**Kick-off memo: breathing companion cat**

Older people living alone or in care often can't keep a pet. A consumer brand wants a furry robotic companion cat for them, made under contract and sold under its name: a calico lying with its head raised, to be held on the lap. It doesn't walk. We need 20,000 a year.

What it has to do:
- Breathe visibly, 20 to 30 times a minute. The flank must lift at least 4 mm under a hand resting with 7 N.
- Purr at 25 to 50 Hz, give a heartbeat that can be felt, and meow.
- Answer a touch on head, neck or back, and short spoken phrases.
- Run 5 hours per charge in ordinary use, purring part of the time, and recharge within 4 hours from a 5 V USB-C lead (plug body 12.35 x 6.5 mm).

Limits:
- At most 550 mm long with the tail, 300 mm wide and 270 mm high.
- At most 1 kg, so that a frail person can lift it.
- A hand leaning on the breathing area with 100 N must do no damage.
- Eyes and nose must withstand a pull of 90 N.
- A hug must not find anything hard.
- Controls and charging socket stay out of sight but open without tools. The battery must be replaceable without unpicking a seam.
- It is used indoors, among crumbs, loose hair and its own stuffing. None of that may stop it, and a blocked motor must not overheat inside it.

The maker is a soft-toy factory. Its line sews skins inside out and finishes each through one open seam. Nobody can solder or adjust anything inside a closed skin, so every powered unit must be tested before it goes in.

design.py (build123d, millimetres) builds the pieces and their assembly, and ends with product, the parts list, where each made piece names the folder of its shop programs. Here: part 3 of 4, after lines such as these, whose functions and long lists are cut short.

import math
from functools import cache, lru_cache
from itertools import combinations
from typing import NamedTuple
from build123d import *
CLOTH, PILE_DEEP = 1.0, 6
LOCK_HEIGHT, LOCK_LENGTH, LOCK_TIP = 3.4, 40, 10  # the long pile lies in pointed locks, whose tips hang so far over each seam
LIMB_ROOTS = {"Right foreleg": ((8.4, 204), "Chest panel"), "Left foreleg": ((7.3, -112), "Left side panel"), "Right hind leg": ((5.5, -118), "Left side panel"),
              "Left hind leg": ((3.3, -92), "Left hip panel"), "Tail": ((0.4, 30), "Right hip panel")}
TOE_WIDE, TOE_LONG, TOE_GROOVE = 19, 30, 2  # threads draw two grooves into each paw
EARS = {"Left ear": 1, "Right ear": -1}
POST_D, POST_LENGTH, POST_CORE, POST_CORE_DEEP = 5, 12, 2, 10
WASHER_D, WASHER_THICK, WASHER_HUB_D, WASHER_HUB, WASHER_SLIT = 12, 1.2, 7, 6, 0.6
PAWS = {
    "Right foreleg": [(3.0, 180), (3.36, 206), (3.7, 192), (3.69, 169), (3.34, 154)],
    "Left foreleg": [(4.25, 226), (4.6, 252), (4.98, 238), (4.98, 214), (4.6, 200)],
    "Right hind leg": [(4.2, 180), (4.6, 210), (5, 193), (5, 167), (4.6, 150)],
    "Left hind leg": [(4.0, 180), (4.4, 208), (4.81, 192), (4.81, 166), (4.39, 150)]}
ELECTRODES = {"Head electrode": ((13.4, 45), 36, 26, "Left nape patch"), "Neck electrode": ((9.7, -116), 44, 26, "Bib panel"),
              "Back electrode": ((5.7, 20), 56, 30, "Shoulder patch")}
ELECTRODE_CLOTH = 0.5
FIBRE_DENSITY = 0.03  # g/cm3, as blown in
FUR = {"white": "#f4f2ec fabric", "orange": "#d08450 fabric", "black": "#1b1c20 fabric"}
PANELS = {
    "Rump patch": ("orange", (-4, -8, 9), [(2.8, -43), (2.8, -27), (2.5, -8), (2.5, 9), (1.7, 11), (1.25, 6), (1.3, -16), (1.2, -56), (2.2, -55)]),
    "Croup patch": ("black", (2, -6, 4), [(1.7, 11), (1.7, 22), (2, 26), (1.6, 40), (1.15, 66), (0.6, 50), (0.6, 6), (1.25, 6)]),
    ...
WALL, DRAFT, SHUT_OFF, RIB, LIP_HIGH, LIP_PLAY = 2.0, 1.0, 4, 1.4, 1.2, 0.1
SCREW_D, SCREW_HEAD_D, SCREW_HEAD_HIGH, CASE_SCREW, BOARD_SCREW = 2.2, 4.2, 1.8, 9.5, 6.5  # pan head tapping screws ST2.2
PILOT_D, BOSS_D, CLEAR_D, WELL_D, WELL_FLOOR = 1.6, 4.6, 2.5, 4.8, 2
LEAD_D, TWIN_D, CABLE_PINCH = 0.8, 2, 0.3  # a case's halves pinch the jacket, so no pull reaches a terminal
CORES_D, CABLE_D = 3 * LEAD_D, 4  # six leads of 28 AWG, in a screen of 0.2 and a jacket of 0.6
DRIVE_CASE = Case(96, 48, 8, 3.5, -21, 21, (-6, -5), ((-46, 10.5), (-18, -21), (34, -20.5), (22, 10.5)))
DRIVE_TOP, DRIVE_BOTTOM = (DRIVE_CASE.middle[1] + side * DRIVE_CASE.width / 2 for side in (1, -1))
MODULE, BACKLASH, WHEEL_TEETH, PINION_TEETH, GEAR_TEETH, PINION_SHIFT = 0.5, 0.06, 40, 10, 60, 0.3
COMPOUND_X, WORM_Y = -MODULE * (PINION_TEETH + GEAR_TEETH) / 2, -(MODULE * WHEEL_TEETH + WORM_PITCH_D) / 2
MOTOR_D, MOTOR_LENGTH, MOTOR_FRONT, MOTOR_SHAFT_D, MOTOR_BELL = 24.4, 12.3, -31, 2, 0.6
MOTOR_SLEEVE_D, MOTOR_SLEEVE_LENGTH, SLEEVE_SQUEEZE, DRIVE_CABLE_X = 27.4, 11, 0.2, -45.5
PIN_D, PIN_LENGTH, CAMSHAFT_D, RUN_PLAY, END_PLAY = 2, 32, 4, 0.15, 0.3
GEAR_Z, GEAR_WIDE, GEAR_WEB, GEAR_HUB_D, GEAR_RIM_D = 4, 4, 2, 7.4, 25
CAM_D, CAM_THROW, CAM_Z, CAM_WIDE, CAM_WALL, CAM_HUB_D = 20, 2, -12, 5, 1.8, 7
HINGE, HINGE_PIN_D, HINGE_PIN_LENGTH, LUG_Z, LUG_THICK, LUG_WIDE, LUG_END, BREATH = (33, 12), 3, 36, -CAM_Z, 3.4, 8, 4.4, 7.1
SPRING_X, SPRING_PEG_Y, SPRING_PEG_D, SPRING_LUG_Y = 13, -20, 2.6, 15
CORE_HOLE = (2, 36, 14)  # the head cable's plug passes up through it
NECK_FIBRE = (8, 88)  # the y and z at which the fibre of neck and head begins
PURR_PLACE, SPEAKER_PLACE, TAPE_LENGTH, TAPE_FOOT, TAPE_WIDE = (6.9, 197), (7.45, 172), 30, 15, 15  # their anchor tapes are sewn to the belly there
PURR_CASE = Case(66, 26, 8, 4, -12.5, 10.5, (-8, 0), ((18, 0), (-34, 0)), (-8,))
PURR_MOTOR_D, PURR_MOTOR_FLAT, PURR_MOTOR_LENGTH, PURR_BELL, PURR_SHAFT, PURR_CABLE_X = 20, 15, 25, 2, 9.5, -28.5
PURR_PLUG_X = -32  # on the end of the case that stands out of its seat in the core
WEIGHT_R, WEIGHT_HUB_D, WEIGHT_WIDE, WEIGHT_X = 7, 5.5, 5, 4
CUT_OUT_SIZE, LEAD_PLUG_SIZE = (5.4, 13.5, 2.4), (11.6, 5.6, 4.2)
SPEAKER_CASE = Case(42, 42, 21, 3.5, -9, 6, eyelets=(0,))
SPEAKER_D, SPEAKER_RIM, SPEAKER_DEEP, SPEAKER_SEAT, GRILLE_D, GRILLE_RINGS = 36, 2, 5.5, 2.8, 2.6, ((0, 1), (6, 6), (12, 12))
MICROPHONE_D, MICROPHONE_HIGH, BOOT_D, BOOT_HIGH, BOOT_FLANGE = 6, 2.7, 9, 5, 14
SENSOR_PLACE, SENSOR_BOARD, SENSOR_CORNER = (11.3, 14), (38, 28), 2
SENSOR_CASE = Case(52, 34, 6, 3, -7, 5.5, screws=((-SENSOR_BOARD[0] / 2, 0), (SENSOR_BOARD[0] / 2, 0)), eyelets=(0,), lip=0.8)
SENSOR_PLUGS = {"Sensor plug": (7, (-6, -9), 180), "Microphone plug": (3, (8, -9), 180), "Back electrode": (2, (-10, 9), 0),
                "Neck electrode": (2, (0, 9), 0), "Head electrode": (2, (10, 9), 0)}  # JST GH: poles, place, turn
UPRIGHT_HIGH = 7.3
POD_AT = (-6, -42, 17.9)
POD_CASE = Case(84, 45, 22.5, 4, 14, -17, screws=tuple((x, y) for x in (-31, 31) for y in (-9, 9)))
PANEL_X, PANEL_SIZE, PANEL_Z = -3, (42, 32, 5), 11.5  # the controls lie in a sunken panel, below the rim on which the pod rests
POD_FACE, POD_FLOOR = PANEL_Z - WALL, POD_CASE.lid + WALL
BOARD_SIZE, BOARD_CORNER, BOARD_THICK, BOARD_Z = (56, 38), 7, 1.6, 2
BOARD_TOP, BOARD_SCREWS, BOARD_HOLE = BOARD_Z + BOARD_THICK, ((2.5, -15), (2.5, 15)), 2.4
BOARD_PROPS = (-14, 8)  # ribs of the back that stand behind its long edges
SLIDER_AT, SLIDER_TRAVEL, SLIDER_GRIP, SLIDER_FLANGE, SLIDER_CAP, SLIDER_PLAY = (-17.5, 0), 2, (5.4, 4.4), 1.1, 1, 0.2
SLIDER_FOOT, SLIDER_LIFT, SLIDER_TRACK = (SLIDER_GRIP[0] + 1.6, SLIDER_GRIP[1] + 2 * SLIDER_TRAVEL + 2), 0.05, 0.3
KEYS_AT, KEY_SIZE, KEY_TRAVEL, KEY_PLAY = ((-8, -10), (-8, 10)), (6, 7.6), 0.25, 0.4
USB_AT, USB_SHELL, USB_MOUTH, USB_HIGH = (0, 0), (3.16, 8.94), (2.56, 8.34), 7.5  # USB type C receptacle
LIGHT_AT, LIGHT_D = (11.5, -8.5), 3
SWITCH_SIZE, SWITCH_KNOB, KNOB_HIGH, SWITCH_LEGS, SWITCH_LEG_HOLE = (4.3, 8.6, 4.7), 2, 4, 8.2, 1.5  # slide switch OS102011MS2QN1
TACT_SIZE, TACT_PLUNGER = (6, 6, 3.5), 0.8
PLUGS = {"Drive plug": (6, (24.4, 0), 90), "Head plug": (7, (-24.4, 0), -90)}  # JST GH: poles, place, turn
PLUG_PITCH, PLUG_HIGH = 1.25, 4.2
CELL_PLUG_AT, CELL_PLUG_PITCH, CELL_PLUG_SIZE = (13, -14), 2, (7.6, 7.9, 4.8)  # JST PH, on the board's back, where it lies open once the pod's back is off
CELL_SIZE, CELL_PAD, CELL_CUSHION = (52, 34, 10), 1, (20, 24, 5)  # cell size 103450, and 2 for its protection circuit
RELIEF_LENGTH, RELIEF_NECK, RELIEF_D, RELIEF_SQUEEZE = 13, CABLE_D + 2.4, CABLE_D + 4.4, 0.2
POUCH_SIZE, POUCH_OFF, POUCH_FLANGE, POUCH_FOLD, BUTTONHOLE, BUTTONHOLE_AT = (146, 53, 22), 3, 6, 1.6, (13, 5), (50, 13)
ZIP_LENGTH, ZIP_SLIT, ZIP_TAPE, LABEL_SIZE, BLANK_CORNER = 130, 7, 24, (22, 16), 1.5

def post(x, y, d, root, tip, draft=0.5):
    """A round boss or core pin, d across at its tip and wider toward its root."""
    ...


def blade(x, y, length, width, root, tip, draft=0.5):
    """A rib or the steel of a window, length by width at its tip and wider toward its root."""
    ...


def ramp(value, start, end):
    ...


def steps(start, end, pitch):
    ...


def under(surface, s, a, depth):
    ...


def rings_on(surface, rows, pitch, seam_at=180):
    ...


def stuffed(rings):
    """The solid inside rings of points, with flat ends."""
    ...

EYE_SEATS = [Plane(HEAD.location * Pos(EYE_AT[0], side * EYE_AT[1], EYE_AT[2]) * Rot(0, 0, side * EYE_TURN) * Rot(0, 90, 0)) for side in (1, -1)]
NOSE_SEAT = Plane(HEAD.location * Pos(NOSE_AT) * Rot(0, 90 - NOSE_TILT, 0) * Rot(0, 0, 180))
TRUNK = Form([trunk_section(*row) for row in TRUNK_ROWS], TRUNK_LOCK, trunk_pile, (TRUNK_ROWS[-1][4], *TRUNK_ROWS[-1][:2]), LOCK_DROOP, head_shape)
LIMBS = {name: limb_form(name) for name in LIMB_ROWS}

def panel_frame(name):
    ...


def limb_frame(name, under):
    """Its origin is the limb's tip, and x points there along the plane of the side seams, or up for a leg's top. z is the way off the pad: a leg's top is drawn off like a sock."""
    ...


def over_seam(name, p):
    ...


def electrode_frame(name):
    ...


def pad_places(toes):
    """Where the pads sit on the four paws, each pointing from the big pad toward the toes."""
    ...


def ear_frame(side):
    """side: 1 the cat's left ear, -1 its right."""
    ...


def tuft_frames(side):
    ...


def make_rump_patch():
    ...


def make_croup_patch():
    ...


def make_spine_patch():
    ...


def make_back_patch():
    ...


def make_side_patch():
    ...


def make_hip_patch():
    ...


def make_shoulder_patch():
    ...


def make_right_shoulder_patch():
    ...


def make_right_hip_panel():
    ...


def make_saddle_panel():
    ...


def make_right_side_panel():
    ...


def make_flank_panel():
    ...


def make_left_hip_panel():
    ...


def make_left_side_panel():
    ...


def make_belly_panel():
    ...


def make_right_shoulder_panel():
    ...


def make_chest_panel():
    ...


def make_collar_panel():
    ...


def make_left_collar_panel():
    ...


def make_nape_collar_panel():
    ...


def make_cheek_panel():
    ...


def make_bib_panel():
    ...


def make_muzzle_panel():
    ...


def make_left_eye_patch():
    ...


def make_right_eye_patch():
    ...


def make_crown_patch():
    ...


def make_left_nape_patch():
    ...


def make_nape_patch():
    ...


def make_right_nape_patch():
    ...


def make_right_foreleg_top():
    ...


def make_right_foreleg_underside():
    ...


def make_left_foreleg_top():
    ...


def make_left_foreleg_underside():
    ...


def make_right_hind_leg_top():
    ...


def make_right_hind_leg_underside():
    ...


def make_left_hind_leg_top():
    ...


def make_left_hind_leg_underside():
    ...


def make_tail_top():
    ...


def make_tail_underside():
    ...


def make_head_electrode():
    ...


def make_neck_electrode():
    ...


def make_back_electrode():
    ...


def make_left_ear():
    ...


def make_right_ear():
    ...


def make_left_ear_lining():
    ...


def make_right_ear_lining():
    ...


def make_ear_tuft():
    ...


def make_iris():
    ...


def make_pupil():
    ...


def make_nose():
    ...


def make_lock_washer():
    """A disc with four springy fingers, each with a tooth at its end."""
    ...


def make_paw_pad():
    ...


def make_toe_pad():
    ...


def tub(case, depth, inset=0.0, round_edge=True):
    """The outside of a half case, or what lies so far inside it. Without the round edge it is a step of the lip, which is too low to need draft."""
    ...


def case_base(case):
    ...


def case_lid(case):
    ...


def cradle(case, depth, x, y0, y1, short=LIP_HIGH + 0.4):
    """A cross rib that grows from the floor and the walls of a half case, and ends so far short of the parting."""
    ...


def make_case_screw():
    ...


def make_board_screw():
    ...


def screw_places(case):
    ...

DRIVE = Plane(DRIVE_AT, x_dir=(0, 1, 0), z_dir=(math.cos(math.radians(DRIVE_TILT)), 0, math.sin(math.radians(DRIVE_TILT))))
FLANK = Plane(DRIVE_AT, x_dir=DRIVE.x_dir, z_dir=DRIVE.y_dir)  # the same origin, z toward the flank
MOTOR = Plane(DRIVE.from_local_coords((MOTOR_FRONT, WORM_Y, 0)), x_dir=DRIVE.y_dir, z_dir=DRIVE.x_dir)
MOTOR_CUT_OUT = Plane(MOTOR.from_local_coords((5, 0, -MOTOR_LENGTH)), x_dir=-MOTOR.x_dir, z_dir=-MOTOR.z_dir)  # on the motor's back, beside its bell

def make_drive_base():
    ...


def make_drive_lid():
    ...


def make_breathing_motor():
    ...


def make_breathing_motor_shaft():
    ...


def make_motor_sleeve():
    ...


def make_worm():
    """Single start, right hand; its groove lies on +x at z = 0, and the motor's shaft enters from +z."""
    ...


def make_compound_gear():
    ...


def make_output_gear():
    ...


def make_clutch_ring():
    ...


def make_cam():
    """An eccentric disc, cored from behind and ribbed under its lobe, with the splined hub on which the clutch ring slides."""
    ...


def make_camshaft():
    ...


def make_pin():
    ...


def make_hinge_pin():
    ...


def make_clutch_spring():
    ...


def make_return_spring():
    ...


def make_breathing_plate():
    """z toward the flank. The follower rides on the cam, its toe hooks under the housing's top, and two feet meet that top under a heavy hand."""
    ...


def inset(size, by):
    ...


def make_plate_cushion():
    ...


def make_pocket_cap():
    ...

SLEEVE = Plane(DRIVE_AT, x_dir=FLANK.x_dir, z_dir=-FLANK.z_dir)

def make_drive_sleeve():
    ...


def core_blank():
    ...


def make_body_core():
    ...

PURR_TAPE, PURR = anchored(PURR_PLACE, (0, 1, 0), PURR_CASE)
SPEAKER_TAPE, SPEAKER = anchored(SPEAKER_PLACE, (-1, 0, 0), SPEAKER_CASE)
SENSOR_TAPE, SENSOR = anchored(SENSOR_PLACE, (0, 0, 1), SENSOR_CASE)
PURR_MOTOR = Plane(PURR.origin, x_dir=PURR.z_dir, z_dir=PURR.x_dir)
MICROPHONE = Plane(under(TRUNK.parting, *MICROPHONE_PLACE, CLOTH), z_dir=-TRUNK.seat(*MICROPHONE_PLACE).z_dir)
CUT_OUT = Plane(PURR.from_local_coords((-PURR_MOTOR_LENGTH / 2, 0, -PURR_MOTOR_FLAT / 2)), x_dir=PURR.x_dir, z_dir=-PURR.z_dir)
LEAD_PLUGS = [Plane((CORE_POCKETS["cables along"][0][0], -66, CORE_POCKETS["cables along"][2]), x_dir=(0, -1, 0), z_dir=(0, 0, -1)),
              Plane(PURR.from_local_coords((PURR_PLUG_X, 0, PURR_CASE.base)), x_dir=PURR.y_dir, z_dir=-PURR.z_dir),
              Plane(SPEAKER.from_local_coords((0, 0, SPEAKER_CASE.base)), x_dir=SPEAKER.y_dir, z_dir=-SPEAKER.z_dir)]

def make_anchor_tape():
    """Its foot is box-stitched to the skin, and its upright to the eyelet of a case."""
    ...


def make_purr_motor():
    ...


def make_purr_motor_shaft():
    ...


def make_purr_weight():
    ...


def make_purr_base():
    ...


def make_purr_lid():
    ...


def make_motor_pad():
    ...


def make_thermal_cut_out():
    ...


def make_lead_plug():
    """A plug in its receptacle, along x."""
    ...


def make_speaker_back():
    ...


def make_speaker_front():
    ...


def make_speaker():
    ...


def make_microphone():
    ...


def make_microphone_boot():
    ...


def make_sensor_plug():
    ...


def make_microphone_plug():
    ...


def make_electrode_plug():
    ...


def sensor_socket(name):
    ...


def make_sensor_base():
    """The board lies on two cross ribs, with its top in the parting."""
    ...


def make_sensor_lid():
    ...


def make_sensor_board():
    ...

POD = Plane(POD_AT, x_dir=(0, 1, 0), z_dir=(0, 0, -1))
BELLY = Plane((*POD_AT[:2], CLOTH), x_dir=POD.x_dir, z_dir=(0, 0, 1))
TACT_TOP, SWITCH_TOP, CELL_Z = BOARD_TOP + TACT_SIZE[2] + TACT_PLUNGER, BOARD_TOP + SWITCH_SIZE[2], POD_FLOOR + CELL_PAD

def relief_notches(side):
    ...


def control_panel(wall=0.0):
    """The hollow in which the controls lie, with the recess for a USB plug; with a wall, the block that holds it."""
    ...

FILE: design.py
def make_pod_face():
    through = (POD_FACE - 0.2, PANEL_Z + 0.2)
    with BuildPart() as face:
        add([case_base(POD_CASE), control_panel(WALL)])
        for x, y in BOARD_SCREWS:
            add(post(x, y, BOSS_D, POD_FACE + 0.5, BOARD_TOP))
            add(post(x, y, PILOT_D, BOARD_TOP, POD_FACE), mode=Mode.SUBTRACT)
        add([blade(*at, KEY_SIZE[0] + 0.4, KEY_SIZE[1] + 0.4, *through, 1) for at in KEYS_AT], mode=Mode.SUBTRACT)
        add([blade(*SLIDER_AT, SLIDER_GRIP[0] + 0.4, SLIDER_GRIP[1] + SLIDER_TRAVEL + 0.6, *through, 1), post(*LIGHT_AT, LIGHT_D + 0.15, *through, 0),
             control_panel(), *relief_notches(1)], mode=Mode.SUBTRACT)
        add(blade(*SLIDER_AT, SLIDER_FOOT[0] + 0.8, SLIDER_FOOT[1] + SLIDER_TRAVEL + 0.8, POD_FACE - 1, POD_FACE + SLIDER_TRACK, 0), mode=Mode.SUBTRACT)
        with BuildSketch(Plane.XY.offset(POD_FACE - 1)), Locations(USB_AT):
            SlotOverall(USB_SHELL[1] + 0.6, USB_SHELL[0] + 0.6, rotation=90)
        extrude(amount=WALL + 2, mode=Mode.SUBTRACT)
    return face.part


def make_pod_back():
    with BuildPart() as back:
        add(case_lid(POD_CASE))
        for side in (-1, 1):
            add([blade(side * (CELL_SIZE[0] / 2 + 1), 0, RIB - 0.2, 9, POD_FLOOR - 0.5, POD_FLOOR + 6),
                 blade(0, side * (CELL_SIZE[1] / 2 + 1), 24, RIB - 0.2, POD_FLOOR - 0.5, POD_FLOOR + 5)])
            for x in BOARD_PROPS:
                add(cradle(POD_CASE, POD_CASE.lid, x, *sorted((side * (CELL_SIZE[1] / 2 + 0.5), side * POD_CASE.width / 2))))
                add(blade(x, side * (BOARD_SIZE[1] / 2 - 0.15), RIB - 0.4, 2.5, -2, BOARD_Z - 0.1))
        add(relief_notches(-1), mode=Mode.SUBTRACT)
    return back.part


def make_board():
    with BuildPart() as board:
        with BuildSketch():
            RectangleRounded(*BOARD_SIZE, BOARD_CORNER)
            with Locations(*BOARD_SCREWS):
                Circle(BOARD_HOLE / 2, mode=Mode.SUBTRACT)
            with Locations(SLIDER_AT), GridLocations(0, SWITCH_LEGS, 1, 2):
                Circle(SWITCH_LEG_HOLE / 2, mode=Mode.SUBTRACT)
        extrude(amount=BOARD_THICK)
    return board.part


def make_power_switch():
    with BuildPart() as switch:
        add(blade(0, 0, *SWITCH_SIZE[:2], 0, SWITCH_SIZE[2], 0))
        add([blade(0, 0, SWITCH_KNOB + 0.1, SWITCH_KNOB + SLIDER_TRAVEL, SWITCH_SIZE[2], 2, 0),
             blade(0, 0, 3.3, SWITCH_KNOB + SLIDER_TRAVEL + 2, 3.6, 1.95, 0)], mode=Mode.SUBTRACT)
    return switch.part


def make_power_switch_knob():
    with BuildPart() as knob:
        add([blade(0, 0, SWITCH_KNOB, SWITCH_KNOB, 2, SWITCH_SIZE[2] + KNOB_HIGH, 0), blade(0, 0, 3.2, 3.6, 2, 3.55, 0)])
    return knob.part


def make_slider():
    socket = KNOB_HIGH - SLIDER_LIFT
    with BuildPart() as slider:
        add([blade(0, 0, *SLIDER_FOOT, 0, SLIDER_FLANGE, 0), blade(0, 0, SLIDER_GRIP[0] - 0.1, SLIDER_GRIP[1] - 0.1, SLIDER_FLANGE, socket + SLIDER_CAP, 1)])
        add(blade(0, 0, SWITCH_KNOB + SLIDER_PLAY, SWITCH_KNOB + SLIDER_PLAY, 0, socket), mode=Mode.SUBTRACT)
    return slider.part


def make_key_switch():
    with BuildPart() as switch:
        add(blade(0, 0, *TACT_SIZE[:2], 0, TACT_SIZE[2], 0))
        add([post(0, 0, 3.6, TACT_SIZE[2], 2, 0), post(0, 0, 4.6, 2.8, 2 - KEY_TRAVEL, 0)], mode=Mode.SUBTRACT)
    return switch.part

def make_key_switch_plunger():
    with BuildPart() as plunger:
        add([post(0, 0, 3.5, 2, TACT_SIZE[2] + TACT_PLUNGER, 0), post(0, 0, 4.5, 2, 2.8, 0)])
    return plunger.part


def make_key():
    """z = 0 is the top of its flange, which lies behind the pod's face with some play, so that the face never presses the switch."""
    top = KEY_PLAY + WALL - 0.2
    with BuildPart() as key:
        add([blade(0, 0, KEY_SIZE[0] + 2, KEY_SIZE[1] + 2, 0, -1, 0), blade(0, 0, KEY_SIZE[0] - 0.1, KEY_SIZE[1] - 0.1, 0, top, 1),
             post(0, 0, 2.4, -1, TACT_TOP - POD_FACE + KEY_PLAY, 3), post(0, 0, 4.6, top, top + 0.7, 3)])
        fillet(key.edges().sort_by(Axis.Z)[-1], 0.5)
    return key.part


def make_light_pipe():
    """z = 0 is the inside of the pod's face."""
    with BuildPart() as pipe:
        add([post(0, 0, LIGHT_D, 0, WALL, 0), post(0, 0, LIGHT_D + 2, 0, -1, 0), post(0, 0, LIGHT_D, -1, -4, 2)])
    return pipe.part


def make_usb_socket():
    with BuildPart() as socket:
        with BuildSketch():
            SlotOverall(*USB_SHELL[::-1], rotation=90)
        extrude(amount=USB_HIGH)
        with BuildSketch(Plane.XY.offset(USB_HIGH)):
            SlotOverall(*USB_MOUTH[::-1], rotation=90)
        extrude(amount=-6.2, mode=Mode.SUBTRACT)
        add(blade(0, 0, 0.7, 6.7, 1, USB_HIGH - 1.5, 0))
    return socket.part


def plug(name):
    """A side-entry socket with its latched plug, which points to -y."""
    width = (PLUGS[name][0] - 1) * PLUG_PITCH
    with BuildPart() as pair:
        add([blade(0, -0.4, width + 4.5, 4.1, 0, PLUG_HIGH, 0), blade(0, -3.3, width + 2.5, 2, 0.4, PLUG_HIGH - 0.6, 0),
             blade(0, -3.3, 2.5, 2, PLUG_HIGH - 0.6, PLUG_HIGH, 0)])
    return pair.part


def make_drive_plug():
    return plug("Drive plug")


def make_head_plug():
    return plug("Head plug")


def make_cell_plug():
    """A side-entry socket with its plug, which points to +x; the origin is its middle pin."""
    deep, wide, high = CELL_PLUG_SIZE
    with BuildPart() as pair:
        add([blade(deep / 2 - 1.35, 0, deep, wide, 0, high, 0), blade(deep - 0.35, 0, 2, wide - 0.2, 0.3, high - 0.3, 0)])
    return pair.part


def make_cell():
    with BuildPart() as cell:
        add(blade(0, 0, *CELL_SIZE[:2], 0, CELL_SIZE[2], 0))
        fillet(cell.edges().filter_by(Axis.X), 2.5)
    return cell.part


def cut_pad(length, width, thick):
    with BuildPart() as pad:
        with BuildSketch():
            RectangleRounded(length, width, BLANK_CORNER)
        extrude(amount=thick)
    return pad.part


CELL_PAD_SIZE = (CELL_SIZE[0] - 4, CELL_SIZE[1], CELL_PAD)  # the cell's full width, so that the upper pad lies between it and its plug


def make_cell_pad():
    return cut_pad(*CELL_PAD_SIZE)


def make_cell_cushion():
    return cut_pad(*CELL_CUSHION)


def make_strain_relief():
    """Along x from the outside of the pod's wall: a flange behind the wall, a neck that the pod squeezes onto the cable, and a ribbed boot."""
    neck, full, bore = RELIEF_NECK / 2 + RELIEF_SQUEEZE, RELIEF_D / 2, CABLE_D / 2
    boot = lambda x: full - 1.1 * x / RELIEF_LENGTH
    ribs = [point for x in (2.4, 5.9, 9.4) for point in ((x, boot(x)), (x + 0.1, boot(x) - 0.55), (x + 1.1, boot(x) - 0.55), (x + 1.2, boot(x + 1.2)))]
    with BuildPart() as relief:
        with BuildSketch():
            Polygon((-WALL - 1.8, bore), (RELIEF_LENGTH, bore), (RELIEF_LENGTH, boot(RELIEF_LENGTH)), *ribs[::-1], (0, full), (0, neck), (-WALL - 0.3, neck),
                    (-WALL - 0.3, full), (-WALL - 1.8, full), align=None)
        revolve(axis=Axis.X)
    return relief.part


POUCH_ROOF = POD_AT[2] - POD_CASE.lid - CLOTH


def pouch_plan(grow):
    with BuildSketch() as plan, Locations((0, -POUCH_OFF)):
        RectangleRounded(*inset(POUCH_SIZE, -grow))
    return plan.sketch


def pouch_form(grow=0.0):
    with BuildPart() as form:
        extrude(pouch_plan(grow), amount=POUCH_ROOF + grow, taper=1.5)
        fillet(form.faces().sort_by(Axis.Z)[-1].edges(), 3 + grow)
    return form.part


def pouch_flange(low, high, wide=POUCH_FLANGE):
    with BuildPart() as flange:
        extrude(pouch_plan(wide).moved(Pos(0, 0, low)), amount=high - low)
    return flange.part


def buttonholes(low, high, by=0.0):
    with BuildPart() as holes:
        with BuildSketch(Plane.XY.offset(low)), Locations(*((side * BUTTONHOLE_AT[0], -BUTTONHOLE_AT[1]) for side in (-1, 1))):
            SlotOverall(*(size - 2 * by for size in BUTTONHOLE))
        extrude(amount=high - low)
    return holes.part


def pouch_block(grow, low, wide):
    """The pouch's form on its flange, with the fold between them."""
    with BuildPart() as block:
        add([pouch_form(grow), pouch_flange(low, grow, wide)])
        fillet(block.faces().filter_by(Plane.XY).sort_by(Axis.Z)[1].inner_wires().edges(), POUCH_FOLD - grow)
    return block.part


def make_pouch():
    with BuildPart() as pouch:
        add(pouch_block(CLOTH, 0, POUCH_FLANGE))
        add([pouch_block(0, -CLOTH, POUCH_FLANGE + 1), buttonholes(POUCH_ROOF - 1, POUCH_ROOF + 2)], mode=Mode.SUBTRACT)
    return pouch.part


def make_zip():
    """Tapes, coil and slider, shut; z = 0 lies on the inside of the belly."""
    with BuildPart() as fastener:
        add([blade(0, 0, ZIP_LENGTH + 8, ZIP_TAPE, 0, 0.5, 0), blade(0, 0, ZIP_LENGTH - 2, 4, 0, 1.8, 0),
             blade(ZIP_LENGTH / 2 - 7, 0, 9, ZIP_SLIT - 0.6, -0.5, 3.4, 0), blade(ZIP_LENGTH / 2 - 17, 0, 14, 4, -0.7, 0, 0)])
    return fastener.part


def make_care_label():
    return cut_pad(*LABEL_SIZE, 0.5)


# ---------------------------------------------------------------- filling
def snug(case):
    with BuildPart() as room:
        add([tub(case, case.base, -0.6), tub(case, case.lid, -0.6)])
        add(blade(case.eyelets[0], -case.width / 2 - TAPE_LENGTH / 2 - 2, TAPE_WIDE + 0.4, TAPE_LENGTH + 8, -WALL - 0.1, CLOTH + 0.1, 0))
    return room.part


@cache
def make_body_filling():
    """It fills head and neck, down to the core's shoulders."""
    rooms = [core_blank(), blade(0, 0, 400, 400, -10, NECK_FIBRE[1], 0), blade(0, NECK_FIBRE[0] - 200, 400, 400, 0, 400, 0),
             SENSOR * snug(SENSOR_CASE), SENSOR * blade(0, 0, SENSOR_BOARD[0] - 6, SENSOR_BOARD[1] - 2, 0, UPRIGHT_HIGH + 0.2, 0),
             MICROPHONE * post(0, 0, BOOT_FLANGE + 1, -6, BOOT_HIGH + 3, 0),
             *(seat * post(0, 0, WASHER_D + 1, 6, -POST_LENGTH - 0.5, 0) for seat in (*EYE_SEATS, NOSE_SEAT))]
    with BuildPart() as filling:
        add(stuffed(rings_on(lambda s, a: TRUNK.backing(s, a, 1.5 * CLOTH), steps(5.5, 9, 0.25) + steps(9, TRUNK.last - 0.2, 0.17)[1:], 5.5, seam_at=100)))
        add(rooms, mode=Mode.SUBTRACT, clean=False)
    return max(filling.solids(), key=lambda solid: len(solid.faces()))


@cache
def trunk_outside():
    over_locks = lambda s, a: under(TRUNK.smooth, s, a, -LOCK_HEIGHT * (0.1 + 0.5 * TRUNK.pile(s, TRUNK.smooth(s, a))))
    return stuffed(rings_on(over_locks, steps(0.2, 9.6, 0.25), 6, seam_at=90))


@cache
def limb_filling(name):
    limb = LIMBS[name]
    inside = lambda s, a: limb.backing(s, a, CLOTH + TOE_GROOVE * ramp(s, limb.last - 1.3, limb.last - 0.7))
    with BuildPart() as filling:
        add(stuffed(rings_on(inside, steps(0.15, limb.last - 0.7, 0.12), 4)))
        add(trunk_outside(), mode=Mode.SUBTRACT, clean=False)
    return max(filling.solids(), key=lambda solid: solid.volume)


def make_right_foreleg_filling():
    return limb_filling("Right foreleg")


def make_left_foreleg_filling():
    return limb_filling("Left foreleg")


def make_right_hind_leg_filling():
    return limb_filling("Right hind leg")


def make_left_hind_leg_filling():
    return limb_filling("Left hind leg")


def make_tail_filling():
    return limb_filling("Tail")


# ---------------------------------------------------------------- the product
def at(frame, x=0, y=0, z=0):
    return list(frame.from_local_coords((x, y, z)))


def way(frame, x=0, y=0, z=0):
    return list(frame.x_dir * x + frame.y_dir * y + frame.z_dir * z)


def put(copies, towards, travel):
    return {"put": copies if isinstance(copies, list) else [copies], "from": list(towards), "travel": travel}


def copies(name, first, last):
    return [f"{name}-{k}" for k in range(first, last + 1)]


def slug(name):
    return name.lower().replace(" ", "_")


def made(material, finish, *names):
    return {name: {"folder": slug(name), "material": material, "finish": finish} for name in names}


def bought(title, material, finish, grams):
    return {"bought": title, "material": material, "finish": finish, "grams": grams}


def cable(d, colour, *stations):
    """Through stations (frame, point, direction), all on the still body."""
    return {"d": d, "finish": f"{colour} plastic", "through": [["body", at(frame, *point), way(frame, *heading)] for frame, point, heading in stations]}


WORLD = Plane.XY
# Where the leads of motors and speaker leave their cases' pinches on the inside.
DRIVE_INLET = (DRIVE, (DRIVE_CABLE_X, DRIVE_BOTTOM + 2.5, 0), (0, 1, 0))
PURR_INLET, SPEAKER_INLET = (PURR, (PURR_CABLE_X, PURR_CASE.width / 2 - WALL, 0), (0, -1, 0)), (SPEAKER, (0, SPEAKER_CASE.width / 2 - WALL, 0), (0, -1, 0))
# The drive cable's jacket ends in a heat-shrink sleeve, which is tacked into its buttonhole; its three pairs run on uncut to their plugs.
FORK = (POD, (-BUTTONHOLE_AT[0] - 2.5, BUTTONHOLE_AT[1] - 0.6, POD_CASE.lid - 4), (-0.6, -0.1, -1))
OVER_POUCH = [(WORLD, (8, -80, 43), (0, 1, 0)), (WORLD, (14, -20, 41), (0.2, 1, 0)), (WORLD, (17, 6, 41), (0, 1, 0))]
CASE_COLOUR, GEAR_COLOUR, PINK = "#e9e4cf plastic", "#f5f5f0 plastic", "#e59a94"
BREATHING_MOTOR = "DC motor RF-300 with through shaft and varistor, 3.7 V 0.6 W, 4.7 ohm, 0.6 mN m at 6000 rpm, 3.6 mN m stalled"
PURRING_MOTOR = "DC motor 130 with flatted shaft and varistor, 3.7 V 0.7 W, 12 ohm, 3000 rpm"
SLIDE_SWITCH, TACT_SWITCH = "slide switch SPDT OS102011MS2QN1, 12 V 0.1 A", "tact switch PTS645 6 x 6, 12 V 50 mA"


def in_relief(side):
    return POD, (side * (POD_CASE.length / 2 - 4), 0, 0), (side, 0, 0)


def out_of_pod(side):
    """A cable through its strain relief, back along the pod's side and out at the far end of the pouch. With these 150 mm of slack inside the pouch,
    the pod comes out through the zip, turns over and is opened to have its cell changed."""
    tip, beside, level = POD_CASE.length / 2 + RELIEF_LENGTH, POD_CASE.width / 2 + CABLE_D / 2 + 0.5, -4 if side > 0 else 6
    return [in_relief(side), (POD, (side * tip, 0, 0), (side, 0, 0)), (POD, (side * (tip + beside / 2), beside / 2, level / 2), (0, 1, level / 25)),
            (POD, (side * tip, beside, level), (-side, 0, 0)), (POD, (-side * 24, beside, level), (-side, 0, 0)),
            (POD, (-side * BUTTONHOLE_AT[0], BUTTONHOLE_AT[1], POD_CASE.lid), (-side * 0.7, -0.2, -1))]


def at_lead_plug(k, side, heading):
    """side: -1 the end toward the pod, 1 that toward the unit."""
    return LEAD_PLUGS[k], (side * LEAD_PLUG_SIZE[0] / 2, 0, LEAD_PLUG_SIZE[2] / 2), (heading, 0, 0)


def at_sensor_plug(name, heading=1, x=0):
    return Plane(SENSOR.location * sensor_socket(name)), (x, 0.8, UPRIGHT_HIGH), (0, 0, heading)


def to_electrode(name):
    """The lead is stitched down at the electrode's edge, and soldered at its middle."""
    return [(electrode_frame(name), (ELECTRODES[name][1] / 2 - 4, 0, -9), (-1, 0, 0.5)), (electrode_frame(name), (0, 0, -CLOTH - ELECTRODE_CLOTH), (-1, 0, 0.3))]


if __name__ == "__main__":
    on_board = lambda x, y: POD.location * Pos(x, y, BOARD_TOP)
    case_screw, paw_pad, toe_pad, washer = make_case_screw(), make_paw_pad(), make_toe_pad(), make_lock_washer()
    tuft = make_ear_tuft()
    assembly = Compound(children=[
        panel_frame("Rump patch").location * make_rump_patch(),  # Rump patch-1
        panel_frame("Croup patch").location * make_croup_patch(),  # Croup patch-1
        panel_frame("Spine patch").location * make_spine_patch(),  # Spine patch-1
        panel_frame("Back patch").location * make_back_patch(),  # Back patch-1
        panel_frame("Side patch").location * make_side_patch(),  # Side patch-1
        panel_frame("Hip patch").location * make_hip_patch(),  # Hip patch-1
        panel_frame("Shoulder patch").location * make_shoulder_patch(),  # Shoulder patch-1
        panel_frame("Right shoulder patch").location * make_right_shoulder_patch(),  # Right shoulder patch-1
        panel_frame("Right hip panel").location * make_right_hip_panel(),  # Right hip panel-1
        panel_frame("Saddle panel").location * make_saddle_panel(),  # Saddle panel-1
        panel_frame("Right side panel").location * make_right_side_panel(),  # Right side panel-1
        panel_frame("Flank panel").location * make_flank_panel(),  # Flank panel-1
        panel_frame("Left hip panel").location * make_left_hip_panel(),  # Left hip panel-1
        panel_frame("Left side panel").location * make_left_side_panel(),  # Left side panel-1
        panel_frame("Belly panel").location * make_belly_panel(),  # Belly panel-1
        panel_frame("Right shoulder panel").location * make_right_shoulder_panel(),  # Right shoulder panel-1
        panel_frame("Chest panel").location * make_chest_panel(),  # Chest panel-1
        panel_frame("Collar panel").location * make_collar_panel(),  # Collar panel-1
        panel_frame("Left collar panel").location * make_left_collar_panel(),  # Left collar panel-1
        panel_frame("Nape collar panel").location * make_nape_collar_panel(),  # Nape collar panel-1
        panel_frame("Cheek panel").location * make_cheek_panel(),  # Cheek panel-1
        panel_frame("Bib panel").location * make_bib_panel(),  # Bib panel-1
        panel_frame("Muzzle panel").location * make_muzzle_panel(),  # Muzzle panel-1
        panel_frame("Left eye patch").location * make_left_eye_patch(),  # Left eye patch-1
        panel_frame("Right eye patch").location * make_right_eye_patch(),  # Right eye patch-1
        panel_frame("Crown patch").location * make_crown_patch(),  # Crown patch-1
        panel_frame("Left nape patch").location * make_left_nape_patch(),  # Left nape patch-1
        panel_frame("Nape patch").location * make_nape_patch(),  # Nape patch-1
        panel_frame("Right nape patch").location * make_right_nape_patch(),  # Right nape patch-1
        limb_frame("Right foreleg", False).location * make_right_foreleg_top(),  # Right foreleg top-1
        limb_frame("Right foreleg", True).location * make_right_foreleg_underside(),  # Right foreleg underside-1
        limb_frame("Left foreleg", False).location * make_left_foreleg_top(),  # Left foreleg top-1
        limb_frame("Left foreleg", True).location * make_left_foreleg_underside(),  # Left foreleg underside-1
        limb_frame("Right hind leg", False).location * make_right_hind_leg_top(),  # Right hind leg top-1
        limb_frame("Right hind leg", True).location * make_right_hind_leg_underside(),  # Right hind leg underside-1
        limb_frame("Left hind leg", False).location * make_left_hind_leg_top(),  # Left hind leg top-1
        limb_frame("Left hind leg", True).location * make_left_hind_leg_underside(),  # Left hind leg underside-1
        limb_frame("Tail", False).location * make_tail_top(),  # Tail top-1
        limb_frame("Tail", True).location * make_tail_underside(),  # Tail underside-1
        electrode_frame("Head electrode").location * make_head_electrode(),  # Head electrode-1
        electrode_frame("Neck electrode").location * make_neck_electrode(),  # Neck electrode-1
        electrode_frame("Back electrode").location * make_back_electrode(),  # Back electrode-1
        ear_frame(1).location * make_left_ear(),  # Left ear-1
        ear_frame(-1).location * make_right_ear(),  # Right ear-1
        ear_frame(1).location * Rot(180, 0, 0) * make_left_ear_lining(),  # Left ear lining-1
        ear_frame(-1).location * Rot(180, 0, 0) * make_right_ear_lining(),  # Right ear lining-1
        *[frame.location * tuft for side in EARS.values() for frame in tuft_frames(side)],  # Ear tuft
        *[seat.location * make_iris() for seat in EYE_SEATS],  # Iris
        *[seat.location * make_pupil() for seat in EYE_SEATS],  # Pupil
        NOSE_SEAT.location * make_nose(),  # Nose-1
        *[seat.offset(-CLOTH).location * washer for seat in (*EYE_SEATS, NOSE_SEAT)],  # Lock washer
        *[place * paw_pad for place in pad_places(False)],  # Paw pad
        *[place * toe_pad for place in pad_places(True)],  # Toe pad
        DRIVE.location * make_drive_base(),  # Drive base-1
        DRIVE.location * make_drive_lid(),  # Drive lid-1
        MOTOR.location * make_breathing_motor(),  # Breathing motor-1
        MOTOR.location * make_breathing_motor_shaft(),  # Breathing motor shaft-1
        MOTOR.offset(-MOTOR_LENGTH / 2).location * make_motor_sleeve(),  # Motor sleeve-1
        MOTOR.offset(COMPOUND_X - MOTOR_FRONT).location * Rot(180, 0, 0) * make_worm(),  # Worm-1
        DRIVE.location * Pos(COMPOUND_X, 0, 0) * make_compound_gear(),  # Compound gear-1
        DRIVE.location * Pos(COMPOUND_X, 0, 0) * make_pin(),  # Pin-1
        DRIVE.location * Pos(*HINGE) * make_hinge_pin(),  # Hinge pin-1
        DRIVE.location * make_camshaft(),  # Camshaft-1
        DRIVE.offset(GEAR_Z).location * make_output_gear(),  # Output gear-1
        DRIVE.offset(GEAR_Z).location * make_clutch_ring(),  # Clutch ring-1
        DRIVE.offset(CAM_Z + CAM_WIDE / 2).location * make_clutch_spring(),  # Clutch spring-1
        DRIVE.location * make_cam(),  # Cam-1
        FLANK.location * make_breathing_plate(),  # Breathing plate-1
        FLANK.location * Pos(SPRING_X, 0, SPRING_PEG_Y + SPRING_PEG_D / 2) * make_return_spring(),  # Return spring-1
        FLANK.location * make_plate_cushion(),  # Plate cushion-1
        FLANK.location * make_pocket_cap(),  # Pocket cap-1
        SLEEVE.location * make_drive_sleeve(),  # Drive sleeve-1
        Location() * make_body_core(),  # Body core-1
        PURR.location * make_purr_base(),  # Purr base-1
        PURR.location * make_purr_lid(),  # Purr lid-1
        PURR_MOTOR.location * make_purr_motor(),  # Purr motor-1
        PURR_MOTOR.location * make_purr_motor_shaft(),  # Purr motor shaft-1
        PURR_MOTOR.offset(WEIGHT_X).location * make_purr_weight(),  # Purr weight-1
        PURR.location * Pos(-PURR_MOTOR_LENGTH / 2, 0, PURR_MOTOR_FLAT / 2) * make_motor_pad(),  # Motor pad-1
        *[place.location * make_thermal_cut_out() for place in (CUT_OUT, MOTOR_CUT_OUT)],  # Thermal cut-out
        SPEAKER.location * make_speaker_back(),  # Speaker back-1
        SPEAKER.location * make_speaker_front(),  # Speaker front-1
        SPEAKER.offset(SPEAKER_SEAT).location * make_speaker(),  # Speaker-1
        *[tape.location * make_anchor_tape() for tape in (PURR_TAPE, SPEAKER_TAPE, SENSOR_TAPE)],  # Anchor tape
        *[place.location * make_lead_plug() for place in LEAD_PLUGS],  # Lead plug
        MICROPHONE.location * make_microphone_boot(),  # Microphone boot-1
        MICROPHONE.offset(1.5).location * make_microphone(),  # Microphone-1
        SENSOR.location * make_sensor_base(),  # Sensor base-1
        SENSOR.location * make_sensor_lid(),  # Sensor lid-1
        SENSOR.offset(-BOARD_THICK).location * make_sensor_board(),  # Sensor board-1
        SENSOR.location * sensor_socket("Sensor plug") * make_sensor_plug(),  # Sensor plug-1
        SENSOR.location * sensor_socket("Microphone plug") * make_microphone_plug(),  # Microphone plug-1
        *[SENSOR.location * sensor_socket(name) * make_electrode_plug() for name in ELECTRODES],  # Electrode plug
        POD.location * make_pod_face(),  # Pod face-1
        POD.location * make_pod_back(),  # Pod back-1
        POD.offset(BOARD_Z).location * make_board(),  # Board-1
        *[POD.location * Pos(x, y, BOARD_Z) * Rot(180, 0, 0) * make_board_screw() for x, y in BOARD_SCREWS],  # Board screw
        *[SENSOR.location * place * make_board_screw() for place in screw_places(SENSOR_CASE)],  # Board screw
        on_board(*SLIDER_AT) * make_power_switch(),  # Power switch-1
        on_board(*SLIDER_AT) * Pos(0, SLIDER_TRAVEL / 2, 0) * make_power_switch_knob(),  # Power switch knob-1
        POD.location * Pos(SLIDER_AT[0], SLIDER_AT[1] + SLIDER_TRAVEL / 2, SWITCH_TOP + SLIDER_LIFT) * make_slider(),  # Slider-1
        *[on_board(*place) * make_key_switch() for place in KEYS_AT],  # Key switch
        *[on_board(*place) * make_key_switch_plunger() for place in KEYS_AT],  # Key switch plunger
        *[POD.location * Pos(*place, POD_FACE - KEY_PLAY) * make_key() for place in KEYS_AT],  # Key
        POD.location * Pos(*LIGHT_AT, POD_FACE) * make_light_pipe(),  # Light pipe-1
        on_board(*USB_AT) * make_usb_socket(),  # USB socket-1
        on_board(*PLUGS["Drive plug"][1]) * Rot(0, 0, PLUGS["Drive plug"][2]) * make_drive_plug(),  # Drive plug-1
        on_board(*PLUGS["Head plug"][1]) * Rot(0, 0, PLUGS["Head plug"][2]) * make_head_plug(),  # Head plug-1
        POD.location * Pos(*CELL_PLUG_AT, BOARD_Z) * Rot(180, 0, 0) * make_cell_plug(),  # Cell plug-1
        *[POD.offset(z).location * make_cell_pad() for z in (POD_FLOOR, CELL_Z + CELL_SIZE[2])],  # Cell pad
        POD.offset(CELL_Z).location * make_cell(),  # Cell-1
        POD.location * Pos(-3, 0, CELL_Z + CELL_SIZE[2] + CELL_PAD) * make_cell_cushion(),  # Cell cushion-1
        *[POD.location * Rot(0, 0, turn) * Pos(POD_CASE.length / 2, 0, 0) * make_strain_relief() for turn in (0, 180)],  # Strain relief
        *[frame.location * place * case_screw for frame, case in ((DRIVE, DRIVE_CASE), (PURR, PURR_CASE), (POD, POD_CASE)) for place in screw_places(case)],  # Case screw
        BELLY.location * make_pouch(),  # Pouch-1
        BELLY.location * make_zip(),  # Zip-1
        BELLY.location * Pos(-22, ZIP_TAPE / 2, 0.5) * make_care_label(),  # Care label-1
        Location() * make_body_filling(),  # Body filling-1
        Location() * make_right_foreleg_filling(),  # Right foreleg filling-1
        Location() * make_left_foreleg_filling(),  # Left foreleg filling-1
        Location() * make_right_hind_leg_filling(),  # Right hind leg filling-1
        Location() * make_left_hind_leg_filling(),  # Left hind leg filling-1
        Location() * make_tail_filling(),  # Tail filling-1
    ])

    corners = {name: {(s, a % 360) for s, a in panel[2]} for name, panel in PANELS.items()}
    heading = lambda name: Vector(LIMBS[name].section(LIMBS[name].last)[0]) - Vector(LIMBS[name].section(1)[0])
    fillings = {"Body filling": make_body_filling(), **{f"{name} filling": limb_filling(name) for name in LIMBS}}
    seams = [(a, b) for a, b in combinations(PANELS, 2) if len(corners[a] & corners[b]) > 1]
    seams += [pair for name, (_, panel) in LIMB_ROOTS.items()
              for pair in ((f"{name} top", f"{name} underside"), (f"{name} top", panel), (f"{name} underside", panel))]
    seams += [(name, electrode[3]) for name, electrode in ELECTRODES.items()]
    seams += [("Left ear", "Left nape patch"), ("Right ear", "Right nape patch"), *((f"{name} lining", name) for name in EARS)]
    seams += [("Pocket cap", "Flank panel"), ("Drive sleeve", "Pocket cap")]
    seams += [("Pouch", "Belly panel"), ("Zip", "Belly panel"), ("Care label", "Zip"), ("Microphone boot", "Bib panel")]
    pad_panel = lambda name, place: f"{name} {'underside' if over_seam(name, LIMBS[name].fur(*place)) < 0 else 'top'}-1"
    toes = [pad_panel(name, place) for name, places in PAWS.items() for place in places[1:]]
    pod_plugs, sensor_plugs = [f"{name}-1" for name in PLUGS], ["Sensor plug-1", "Microphone plug-1", *copies("Electrode plug", 1, 3)]
    tufts = {name: copies("Ear tuft", 2 * k + 1, 2 * k + 2) for k, name in enumerate(EARS)}
    up, out, sewing = (0, 0, 1), DRIVE.z_dir, ["Rump patch"]
    for done in sewing:  # each panel is sewn to one that is there; the belly comes last
        sewing += [name for name in PANELS if name not in (*sewing, "Belly panel") and len(corners[name] & corners[done]) > 1]

    product = {
        "name": "Breathing calico companion cat",
        "yearly": 20000,
        "pieces": {
            **{name: made("fabric", FUR[fur], name)[name] for name, (fur, _, _) in PANELS.items()},
            **{half: made("fabric", FUR["orange" if name == "Tail" else "white"], half)[half] for name in LIMBS
               for half in (f"{name} top", f"{name} underside")},
            **made("fabric", FUR["orange"], *EARS), **made("fabric", "#c9a0a4 fabric", *(f"{name} lining" for name in EARS)),
            **made("fabric", FUR["white"], "Ear tuft", "Care label", "Anchor tape"),
            **made("fabric", "#b87345 fabric", *ELECTRODES),  # copper-plated cloth, which conducts and is soldered to its lead
            **made("fabric", "#d9d5cc fabric", "Pouch", "Drive sleeve", "Pocket cap"),
            **made("acrylic", "#c8992a plastic", "Iris"), **made("ABS", "#08080a plastic", "Pupil"), **made("ABS", PINK + " plastic", "Nose"),
            **made("silicone", PINK + " rubber", "Paw pad", "Toe pad"),  # cured into the knit of the paw's panel while that is still flat
            **made("ABS", CASE_COLOUR, "Drive base", "Drive lid", "Breathing plate", "Purr base", "Purr lid", "Speaker back", "Speaker front"),
            **made("ABS", CASE_COLOUR, "Sensor base", "Sensor lid"),
            **made("ABS", "white plastic", "Pod face", "Pod back", "Key"), **made("ABS", "black plastic", "Slider"), **made("PC", "clear", "Light pipe"),
            **made("acetal (POM)", GEAR_COLOUR, "Compound gear", "Clutch ring"), **made("PA6", "#e6dcc0 plastic", "Output gear", "Cam"),
            **made("brass C360", "brass", "Worm"), **made("cold-heading steel C10C", "nickel steel", "Camshaft"),
            **made("sintered steel", "blackened steel", "Purr weight"),
            **made("stainless steel 304", "stainless steel", "Clutch spring", "Return spring"),
            **made("foam", "white foam", "Plate cushion", "Body core"), **made("foam", "dark grey foam", "Motor pad", "Cell pad", "Cell cushion"),
            **made("rubber EPDM", "black rubber", "Motor sleeve"), **made("silicone", "black rubber", "Microphone boot"),
            **made("TPE", "black rubber", "Strain relief"), **made("FR4", "green plastic", "Board", "Sensor board"),
            "Pin": bought(f"hardened dowel pin to ISO 8734, {PIN_D} x {PIN_LENGTH}", "bearing steel 100Cr6", "steel", 0.8),
            "Hinge pin": bought(f"hardened dowel pin to DIN 6325, {HINGE_PIN_D} x {HINGE_PIN_LENGTH}", "bearing steel 100Cr6", "steel", 2),
            "Case screw": {"bought": f"TAPPING {SCREW_D}x{CASE_SCREW}"},
            "Board screw": {"bought": f"TAPPING {SCREW_D}x{BOARD_SCREW}"},
            "Lock washer": bought(f"push-on safety washer for barbed {POST_D} mm posts", "PA6", "white plastic", 0.25),
            "Breathing motor": bought(BREATHING_MOTOR, "steel DC01", "zinc steel", 21),

            "Breathing motor shaft": bought(BREATHING_MOTOR, "steel C45", "steel", 0.7),
            "Purr motor": bought(PURRING_MOTOR, "steel DC01", "zinc steel", 16), "Purr motor shaft": bought(PURRING_MOTOR, "steel C45", "steel", 0.8),
            "Thermal cut-out": bought("bimetal thermal cut-out TB02, opens at 60 C, 24 V 2 A", "PBT-GF30", "white plastic", 0.5),
            "Speaker": bought(f"speaker {SPEAKER_D} mm, 8 ohm 1 W", "steel DC01", "black plastic", 8),
            "Microphone": bought("electret microphone 6 x 2.7, 2 V 0.5 mA", "aluminium 1050-H14", "aluminium", 0.3),
            "Cell": bought("lithium-ion cell 103450, 3.7 V 1800 mAh, with protection circuit, 10k thermistor and 90 mm leads", "aluminium 3003-H14",
                           "aluminium", 36),
            "Power switch": bought(SLIDE_SWITCH, "steel DC01", "steel", 0.5), "Power switch knob": bought(SLIDE_SWITCH, "PA6", "black plastic", 0.1),
            "Key switch": bought(TACT_SWITCH, "PA6", "black plastic", 0.2), "Key switch plunger": bought(TACT_SWITCH, "PA6", "black plastic", 0.1),
            "USB socket": bought("USB-C socket, upright, 5 V 3 A", "stainless steel 304", "stainless steel", 0.8),
            # Each plug is drawn in its socket as one piece, and only the socket is soldered
            **{name: bought(f"JST GH socket and plug, {poles} poles, 1 A", "PA6", "#efe9d8 plastic", 0.4) for name, (poles, _, _) in PLUGS.items()},
            **{name: bought(f"JST GH upright socket and plug, {SENSOR_PLUGS[socket][0]} poles, 1 A", "PA6", "#efe9d8 plastic", 0.3)
               for name, socket in (("Sensor plug", "Sensor plug"), ("Microphone plug", "Microphone plug"), ("Electrode plug", "Head electrode"))},
            "Cell plug": bought("JST PH socket and plug, 3 poles, 2 A", "PA6", "#efe9d8 plastic", 0.5),
            "Lead plug": bought("Molex PicoBlade wire-to-wire plug and receptacle, 2 poles, 1 A", "PA6", "#efe9d8 plastic", 0.3),
            # The zip is drawn shut as one piece; open, it bares the pod's keys and socket and lets the pod out
            "Zip": bought(f"concealed coil zip no. 3, {ZIP_LENGTH} mm", "fabric", FUR["white"], 2),
            **{name: bought("hollow polyester fibre filling", "felt", "#fbfbf8 felt", round(solid.volume / 1000 * FIBRE_DENSITY))
               for name, solid in fillings.items()}},
        "bodies": {
            "body": ["Belly panel-1"],
            "flank": ["Breathing plate-1", "Plate cushion-1", "Pocket cap-1", "Flank panel-1"],  # only the middle of the fur rises; its seams stay
            "camshaft": ["Camshaft-1", "Cam-1", "Clutch ring-1", "Clutch spring-1", "Output gear-1"],  # one body until the clutch slips
            "compound gear": ["Compound gear-1"],
            "breathing rotor": ["Breathing motor shaft-1", "Worm-1"],
            "purr rotor": ["Purr motor shaft-1", "Purr weight-1"],
            "slider": ["Power switch knob-1", "Slider-1"],
            "quieter key": ["Key switch plunger-1", "Key-1"],
            "louder key": ["Key switch plunger-2", "Key-2"]},
        "joins": [
            *([f"{a}-1", f"{b}-1", "sew"] for a, b in seams),
            *([f"{a}-{k}", f"Pupil-{k}", how] for k in (1, 2) for a, how in (("Iris", "glue"), ("Lock washer", "snap"))),
            *([tuft, f"{name} lining-1", "sew"] for name in EARS for tuft in tufts[name]), ["Lock washer-3", "Nose-1", "snap"],
            ["Nose-1", "Muzzle panel-1", "glue"],
            *([f"Paw pad-{k + 1}", pad_panel(name, places[0]), "overmould"] for k, (name, places) in enumerate(PAWS.items())),
            *([f"Toe pad-{k + 1}", panel, "overmould"] for k, panel in enumerate(toes)),
            ["Worm-1", "Breathing motor shaft-1", "press"], ["Cam-1", "Camshaft-1", "press"], ["Motor sleeve-1", "Breathing motor-1", "press"],
            ["Motor sleeve-1", "Drive base-1", "clamp"],
            ["Plate cushion-1", "Breathing plate-1", "glue"], ["Plate cushion-1", "Pocket cap-1", "glue"], ["Drive sleeve-1", "Drive base-1", "glue"],
            *([copy, "Body core-1", "glue"] for copy in ("Drive sleeve-1", "Pouch-1", "Purr base-1", "Speaker back-1")),
            *([f"Lead plug-{k}", unit, "glue"] for k, unit in enumerate(("Body core-1", "Purr base-1", "Speaker back-1"), 1)),
            ["Purr weight-1", "Purr motor shaft-1", "glue"], ["Motor pad-1", "Purr motor-1", "glue"], ["Thermal cut-out-1", "Purr motor-1", "glue"],
            ["Thermal cut-out-2", "Breathing motor-1", "glue"], ["Speaker-1", "Speaker front-1", "glue"],
            ["Speaker front-1", "Speaker back-1", "glue"], ["Microphone-1", "Microphone boot-1", "press"],
            ["Anchor tape-1", "Purr base-1", "sew"], ["Anchor tape-2", "Speaker back-1", "sew"], ["Anchor tape-1", "Belly panel-1", "sew"],
            ["Anchor tape-2", "Belly panel-1", "sew"], ["Anchor tape-3", "Sensor base-1", "sew"], ["Anchor tape-3", "Left nape patch-1", "sew"],
            *([copy, "Sensor board-1", "solder"] for copy in sensor_plugs),
            *([copy, "Board-1", "solder"] for copy in ("Power switch-1", "Key switch-1", "Key switch-2", "USB socket-1", "Cell plug-1", *pod_plugs)),
            ["Light pipe-1", "Pod face-1", "glue"], ["Cell pad-1", "Pod back-1", "glue"], ["Cell-1", "Cell pad-1", "glue"],
            ["Cell pad-2", "Cell-1", "glue"], ["Cell cushion-1", "Cell pad-2", "glue"]],
        "joints": [
            {"name": "breathing", "type": "hinge", "on": "body", "moves": "camshaft", "at": at(DRIVE), "axis": way(DRIVE, z=1)},
            {"name": "compound gear", "type": "hinge", "on": "body", "moves": "compound gear", "at": at(DRIVE, COMPOUND_X), "axis": way(DRIVE, z=1)},
            {"name": "breathing rotor", "type": "hinge", "on": "body", "moves": "breathing rotor", "at": at(MOTOR), "axis": way(MOTOR, z=1)},
            {"name": "flank", "type": "hinge", "on": "body", "moves": "flank", "at": at(DRIVE, *HINGE), "axis": way(DRIVE, z=-1), "range": [0, BREATH]},
            {"name": "purr", "type": "hinge", "on": "body", "moves": "purr rotor", "at": at(PURR_MOTOR), "axis": way(PURR_MOTOR, z=1)},
            {"name": "power", "type": "slide", "on": "body", "moves": "slider", "at": at(POD, *SLIDER_AT, SWITCH_TOP), "axis": way(POD, y=-1),
             "range": [0, SLIDER_TRAVEL], "holds_by": ["Power switch knob-1", "Power switch-1"]},
            *({"name": name, "type": "slide", "on": "body", "moves": f"{name} key", "at": at(POD, *place, TACT_TOP), "axis": way(POD, z=-1),
               "range": [0, KEY_TRAVEL], "holds_by": [f"Key switch plunger-{k}", f"Key switch-{k}"]}
              for k, name, place in zip((1, 2), ("quieter", "louder"), KEYS_AT))],
        "stops": [
            *({"joint": "power", "at": end, "between": ["Power switch knob-1", "Power switch-1"]} for end in (0, SLIDER_TRAVEL)),
            *({"joint": name, "at": end, "between": [f"Key switch plunger-{k}", f"Key switch-{k}"]} for k, name in ((1, "quieter"), (2, "louder"))
              for end in (0, KEY_TRAVEL))],
        "couples": [
            {"follows": "compound gear", "drive": "breathing", "ratio": -GEAR_TEETH / PINION_TEETH, "between": ["Compound gear-1", "Output gear-1"]},
            {"follows": "breathing rotor", "drive": "compound gear", "ratio": -WHEEL_TEETH, "between": ["Worm-1", "Compound gear-1"]}],
        "followers": [{"joint": "flank", "between": ["Breathing plate-1", "Cam-1"], "toward": -1}],
        "springs": [{"copy": "Return spring-1", "from": ["body", at(DRIVE, SPRING_X, SPRING_PEG_Y + SPRING_PEG_D / 2)],
                     "to": ["flank", at(DRIVE, SPRING_X, SPRING_LUG_Y)]}],
        "slings": [[copy, "body", "flank"] for copy in ("Drive sleeve-1", "Flank panel-1", "Shoulder patch-1")],
        # 0.6 mN m at the motor through 240 to 1 at a third efficiency; the clutch sets the peak. Pairs of pulses of the purr motor are the heartbeat.
        "drives": [{"joint": "breathing", "by": ["Breathing motor-1", "Breathing motor shaft-1"], "rated": 0.048, "peak": 0.1, "speed": 150},
                   {"joint": "purr", "by": ["Purr motor-1", "Purr motor shaft-1"], "rated": 0.0008, "peak": 0.0025, "speed": 18000}],
        # USB 5 V, 1 A: the switching charger U1, which reads the cell's thermistor, gives the cell 0.56 A; D6 feeds the cat past it, with Q4 shut.
        # Cell 3.7 V, 1 A peak: through the fuse F1, Q4 and Q1, which the slider works, to the motors, the amplifier and U2. The slider is the only stop.
        # U2 3.3 V, 0.08 A: controller, sound memory, touch chips and the microphone's filtered bias.
        # Drive cable, three twisted pairs: breathing motor (Q2, soft start; 0.15 A, 0.29 A while the clutch slips), purr motor
        # (Q3, 0.3 A stalled), speaker (U5, 0.25 A). Each motor has a thermal cut-out in its red lead, and a shunt, by which the controller stops it on a stall.
        # Head cable, six cores and a screen, to the sensor board: 3.3 V, ground, the three touch chips' outputs and the microphone.
        # From there a lead runs to each electrode, and a screened one to the microphone.
        "cables": [
            *(cable(CORES_D, "grey", (POD, (x + math.copysign(4.3, x), 0, BOARD_TOP + PLUG_HIGH / 2), (x, 0, -0.5 * abs(x))), in_relief(math.copysign(1, x)))
              for _, (x, _), _ in PLUGS.values()),
            cable(CABLE_D, "black", *out_of_pod(1), FORK),
            cable(TWIN_D, "red", FORK, (WORLD, (20, -84, 46), (0.3, 1, 0)), (WORLD, (21, -54, 47), (0, 1, 0)), at_lead_plug(0, -1, 1)),
            cable(TWIN_D, "red", at_lead_plug(0, 1, 1), (WORLD, (2, -88, 49), (-1, -0.2, 0)), (DRIVE, (DRIVE_CABLE_X, DRIVE_BOTTOM - 4, 0), (0, 1, 0)), DRIVE_INLET),
            cable(LEAD_D, "black", (*DRIVE_INLET[:2], (-0.4, 1, 0)), (MOTOR, (0, -6.5, -MOTOR_LENGTH - 2.6), (0.3, 0, 1))),
            cable(LEAD_D, "red", (*DRIVE_INLET[:2], (-0.4, 1, -0.6)), (MOTOR_CUT_OUT, (6, -11.5, 4.2), (-1, 0, 0)),
                  (MOTOR_CUT_OUT, (1.2, -CUT_OUT_SIZE[1] / 2, CUT_OUT_SIZE[2] / 2), (0, 1, -0.5))),
            cable(LEAD_D, "red", (MOTOR_CUT_OUT, (-1.2, -CUT_OUT_SIZE[1] / 2, CUT_OUT_SIZE[2] / 2), (0, -1, 0.5)),
                  (MOTOR_CUT_OUT, (-1.2, -8.3, 4.4), (0, 0.2, 1)), (MOTOR_CUT_OUT, (-0.8, -5.4, 6.6), (0.2, 1, 0)),
                  (MOTOR, (0, 6.5, -MOTOR_LENGTH - 2.6), (-0.3, 0, 1))),
            cable(TWIN_D, "grey", FORK, *OVER_POUCH, (WORLD, (-4, 31, 42), (-1, 0, 0)), (WORLD, (-32, 28, 45), (-1, 0, 0)),
                  (LEAD_PLUGS[1], (-10, -16, 2), (-1, 0, 0)), (LEAD_PLUGS[1], (-17, -8, 2), (0, 1, 0)), at_lead_plug(1, -1, 1)),
            cable(TWIN_D, "grey", at_lead_plug(1, 1, 1), (PURR, (PURR_PLUG_X, 16, -15), (0, 1, 0)), (PURR, (-30, 23.5, -7.5), (0.3, 0, 1)),
                  (PURR, (PURR_CABLE_X, 16, 0), (0, -1, 0)), PURR_INLET),
            cable(LEAD_D, "black", PURR_INLET, (PURR, (-PURR_MOTOR_LENGTH - 2.6, -7, 0), (0.3, -1, 0))),
            *(cable(LEAD_D, "red", start, (PURR, (-24, 10.5, z), (1, 0, 0)), (PURR, (-18, 10.5, z), (1, 0, 0)),
                    (CUT_OUT, (2 * z, -CUT_OUT_SIZE[1] / 2, CUT_OUT_SIZE[2] / 2), (0, 1, 0.5)))
              for start, z in ((PURR_INLET, 0.6), ((PURR, (-PURR_MOTOR_LENGTH - 2.6, 7, 0), (0, 1, 0)), -0.6))),
            cable(TWIN_D, "yellow", FORK, *((WORLD, (x + 3, y, z - 1), heading) for _, (x, y, z), heading in OVER_POUCH),
                  (LEAD_PLUGS[2], (-18, 0, 14), (0, 0, -1)), at_lead_plug(2, -1, 1)),
            cable(TWIN_D, "yellow", at_lead_plug(2, 1, 1), (SPEAKER, (0, 23, -12), (0, 1, 0)), (SPEAKER, (0, 30, -6), (0, 0, 1)),
                  (SPEAKER, (0, 23, 0), (0, -1, 0)), SPEAKER_INLET),
            *(cable(LEAD_D, "yellow", (*SPEAKER_INLET[:2], (0, -1, -0.6)), (SPEAKER, (x, 11, SPEAKER_SEAT - 3.2), (0, -1, 0.4))) for x in (-3, 3)),
            cable(CABLE_D, "black", *out_of_pod(-1), (WORLD, (8, 28, 52), (-0.2, 0.4, 1)), *((WORLD, (*CORE_HOLE[:2], z), up) for z in (84, 114)),
                  (WORLD, (-12, 48, 130), (-1, 0.6, 0.3)),
                  (SENSOR, (-18, -6, 26), (1, 0, 0)), at_sensor_plug("Sensor plug", -1)),
            cable(TWIN_D, "white", at_sensor_plug("Microphone plug"), (MICROPHONE, (0, 0, 20), (0, 0, -1)), (MICROPHONE, (0, 0, BOOT_HIGH + 2), (0, 0, -1))),
            *(cable(LEAD_D, colour, (MICROPHONE, (0, 0, BOOT_HIGH + 2), (x, 0, -2)), (MICROPHONE, (x, 0, 1.5 + MICROPHONE_HIGH), (0, 0, -1)))
              for colour, x in (("white", -1), ("green", 1))),
            *(cable(LEAD_D, "blue", at_sensor_plug(name), *((WORLD, *station) for station in between), *to_electrode(name))
              for name, between in (("Head electrode", [((-22, 78, 180), (0.5, 0.2, 1))]), ("Neck electrode", [((-50, 105, 140), (-0.6, 0.6, -0.5))]),
                                    ("Back electrode", [((-18, 66, 123), (0.6, -0.4, -0.7)), ((24, 36, 121), (0.2, -1, 0.1))]))),
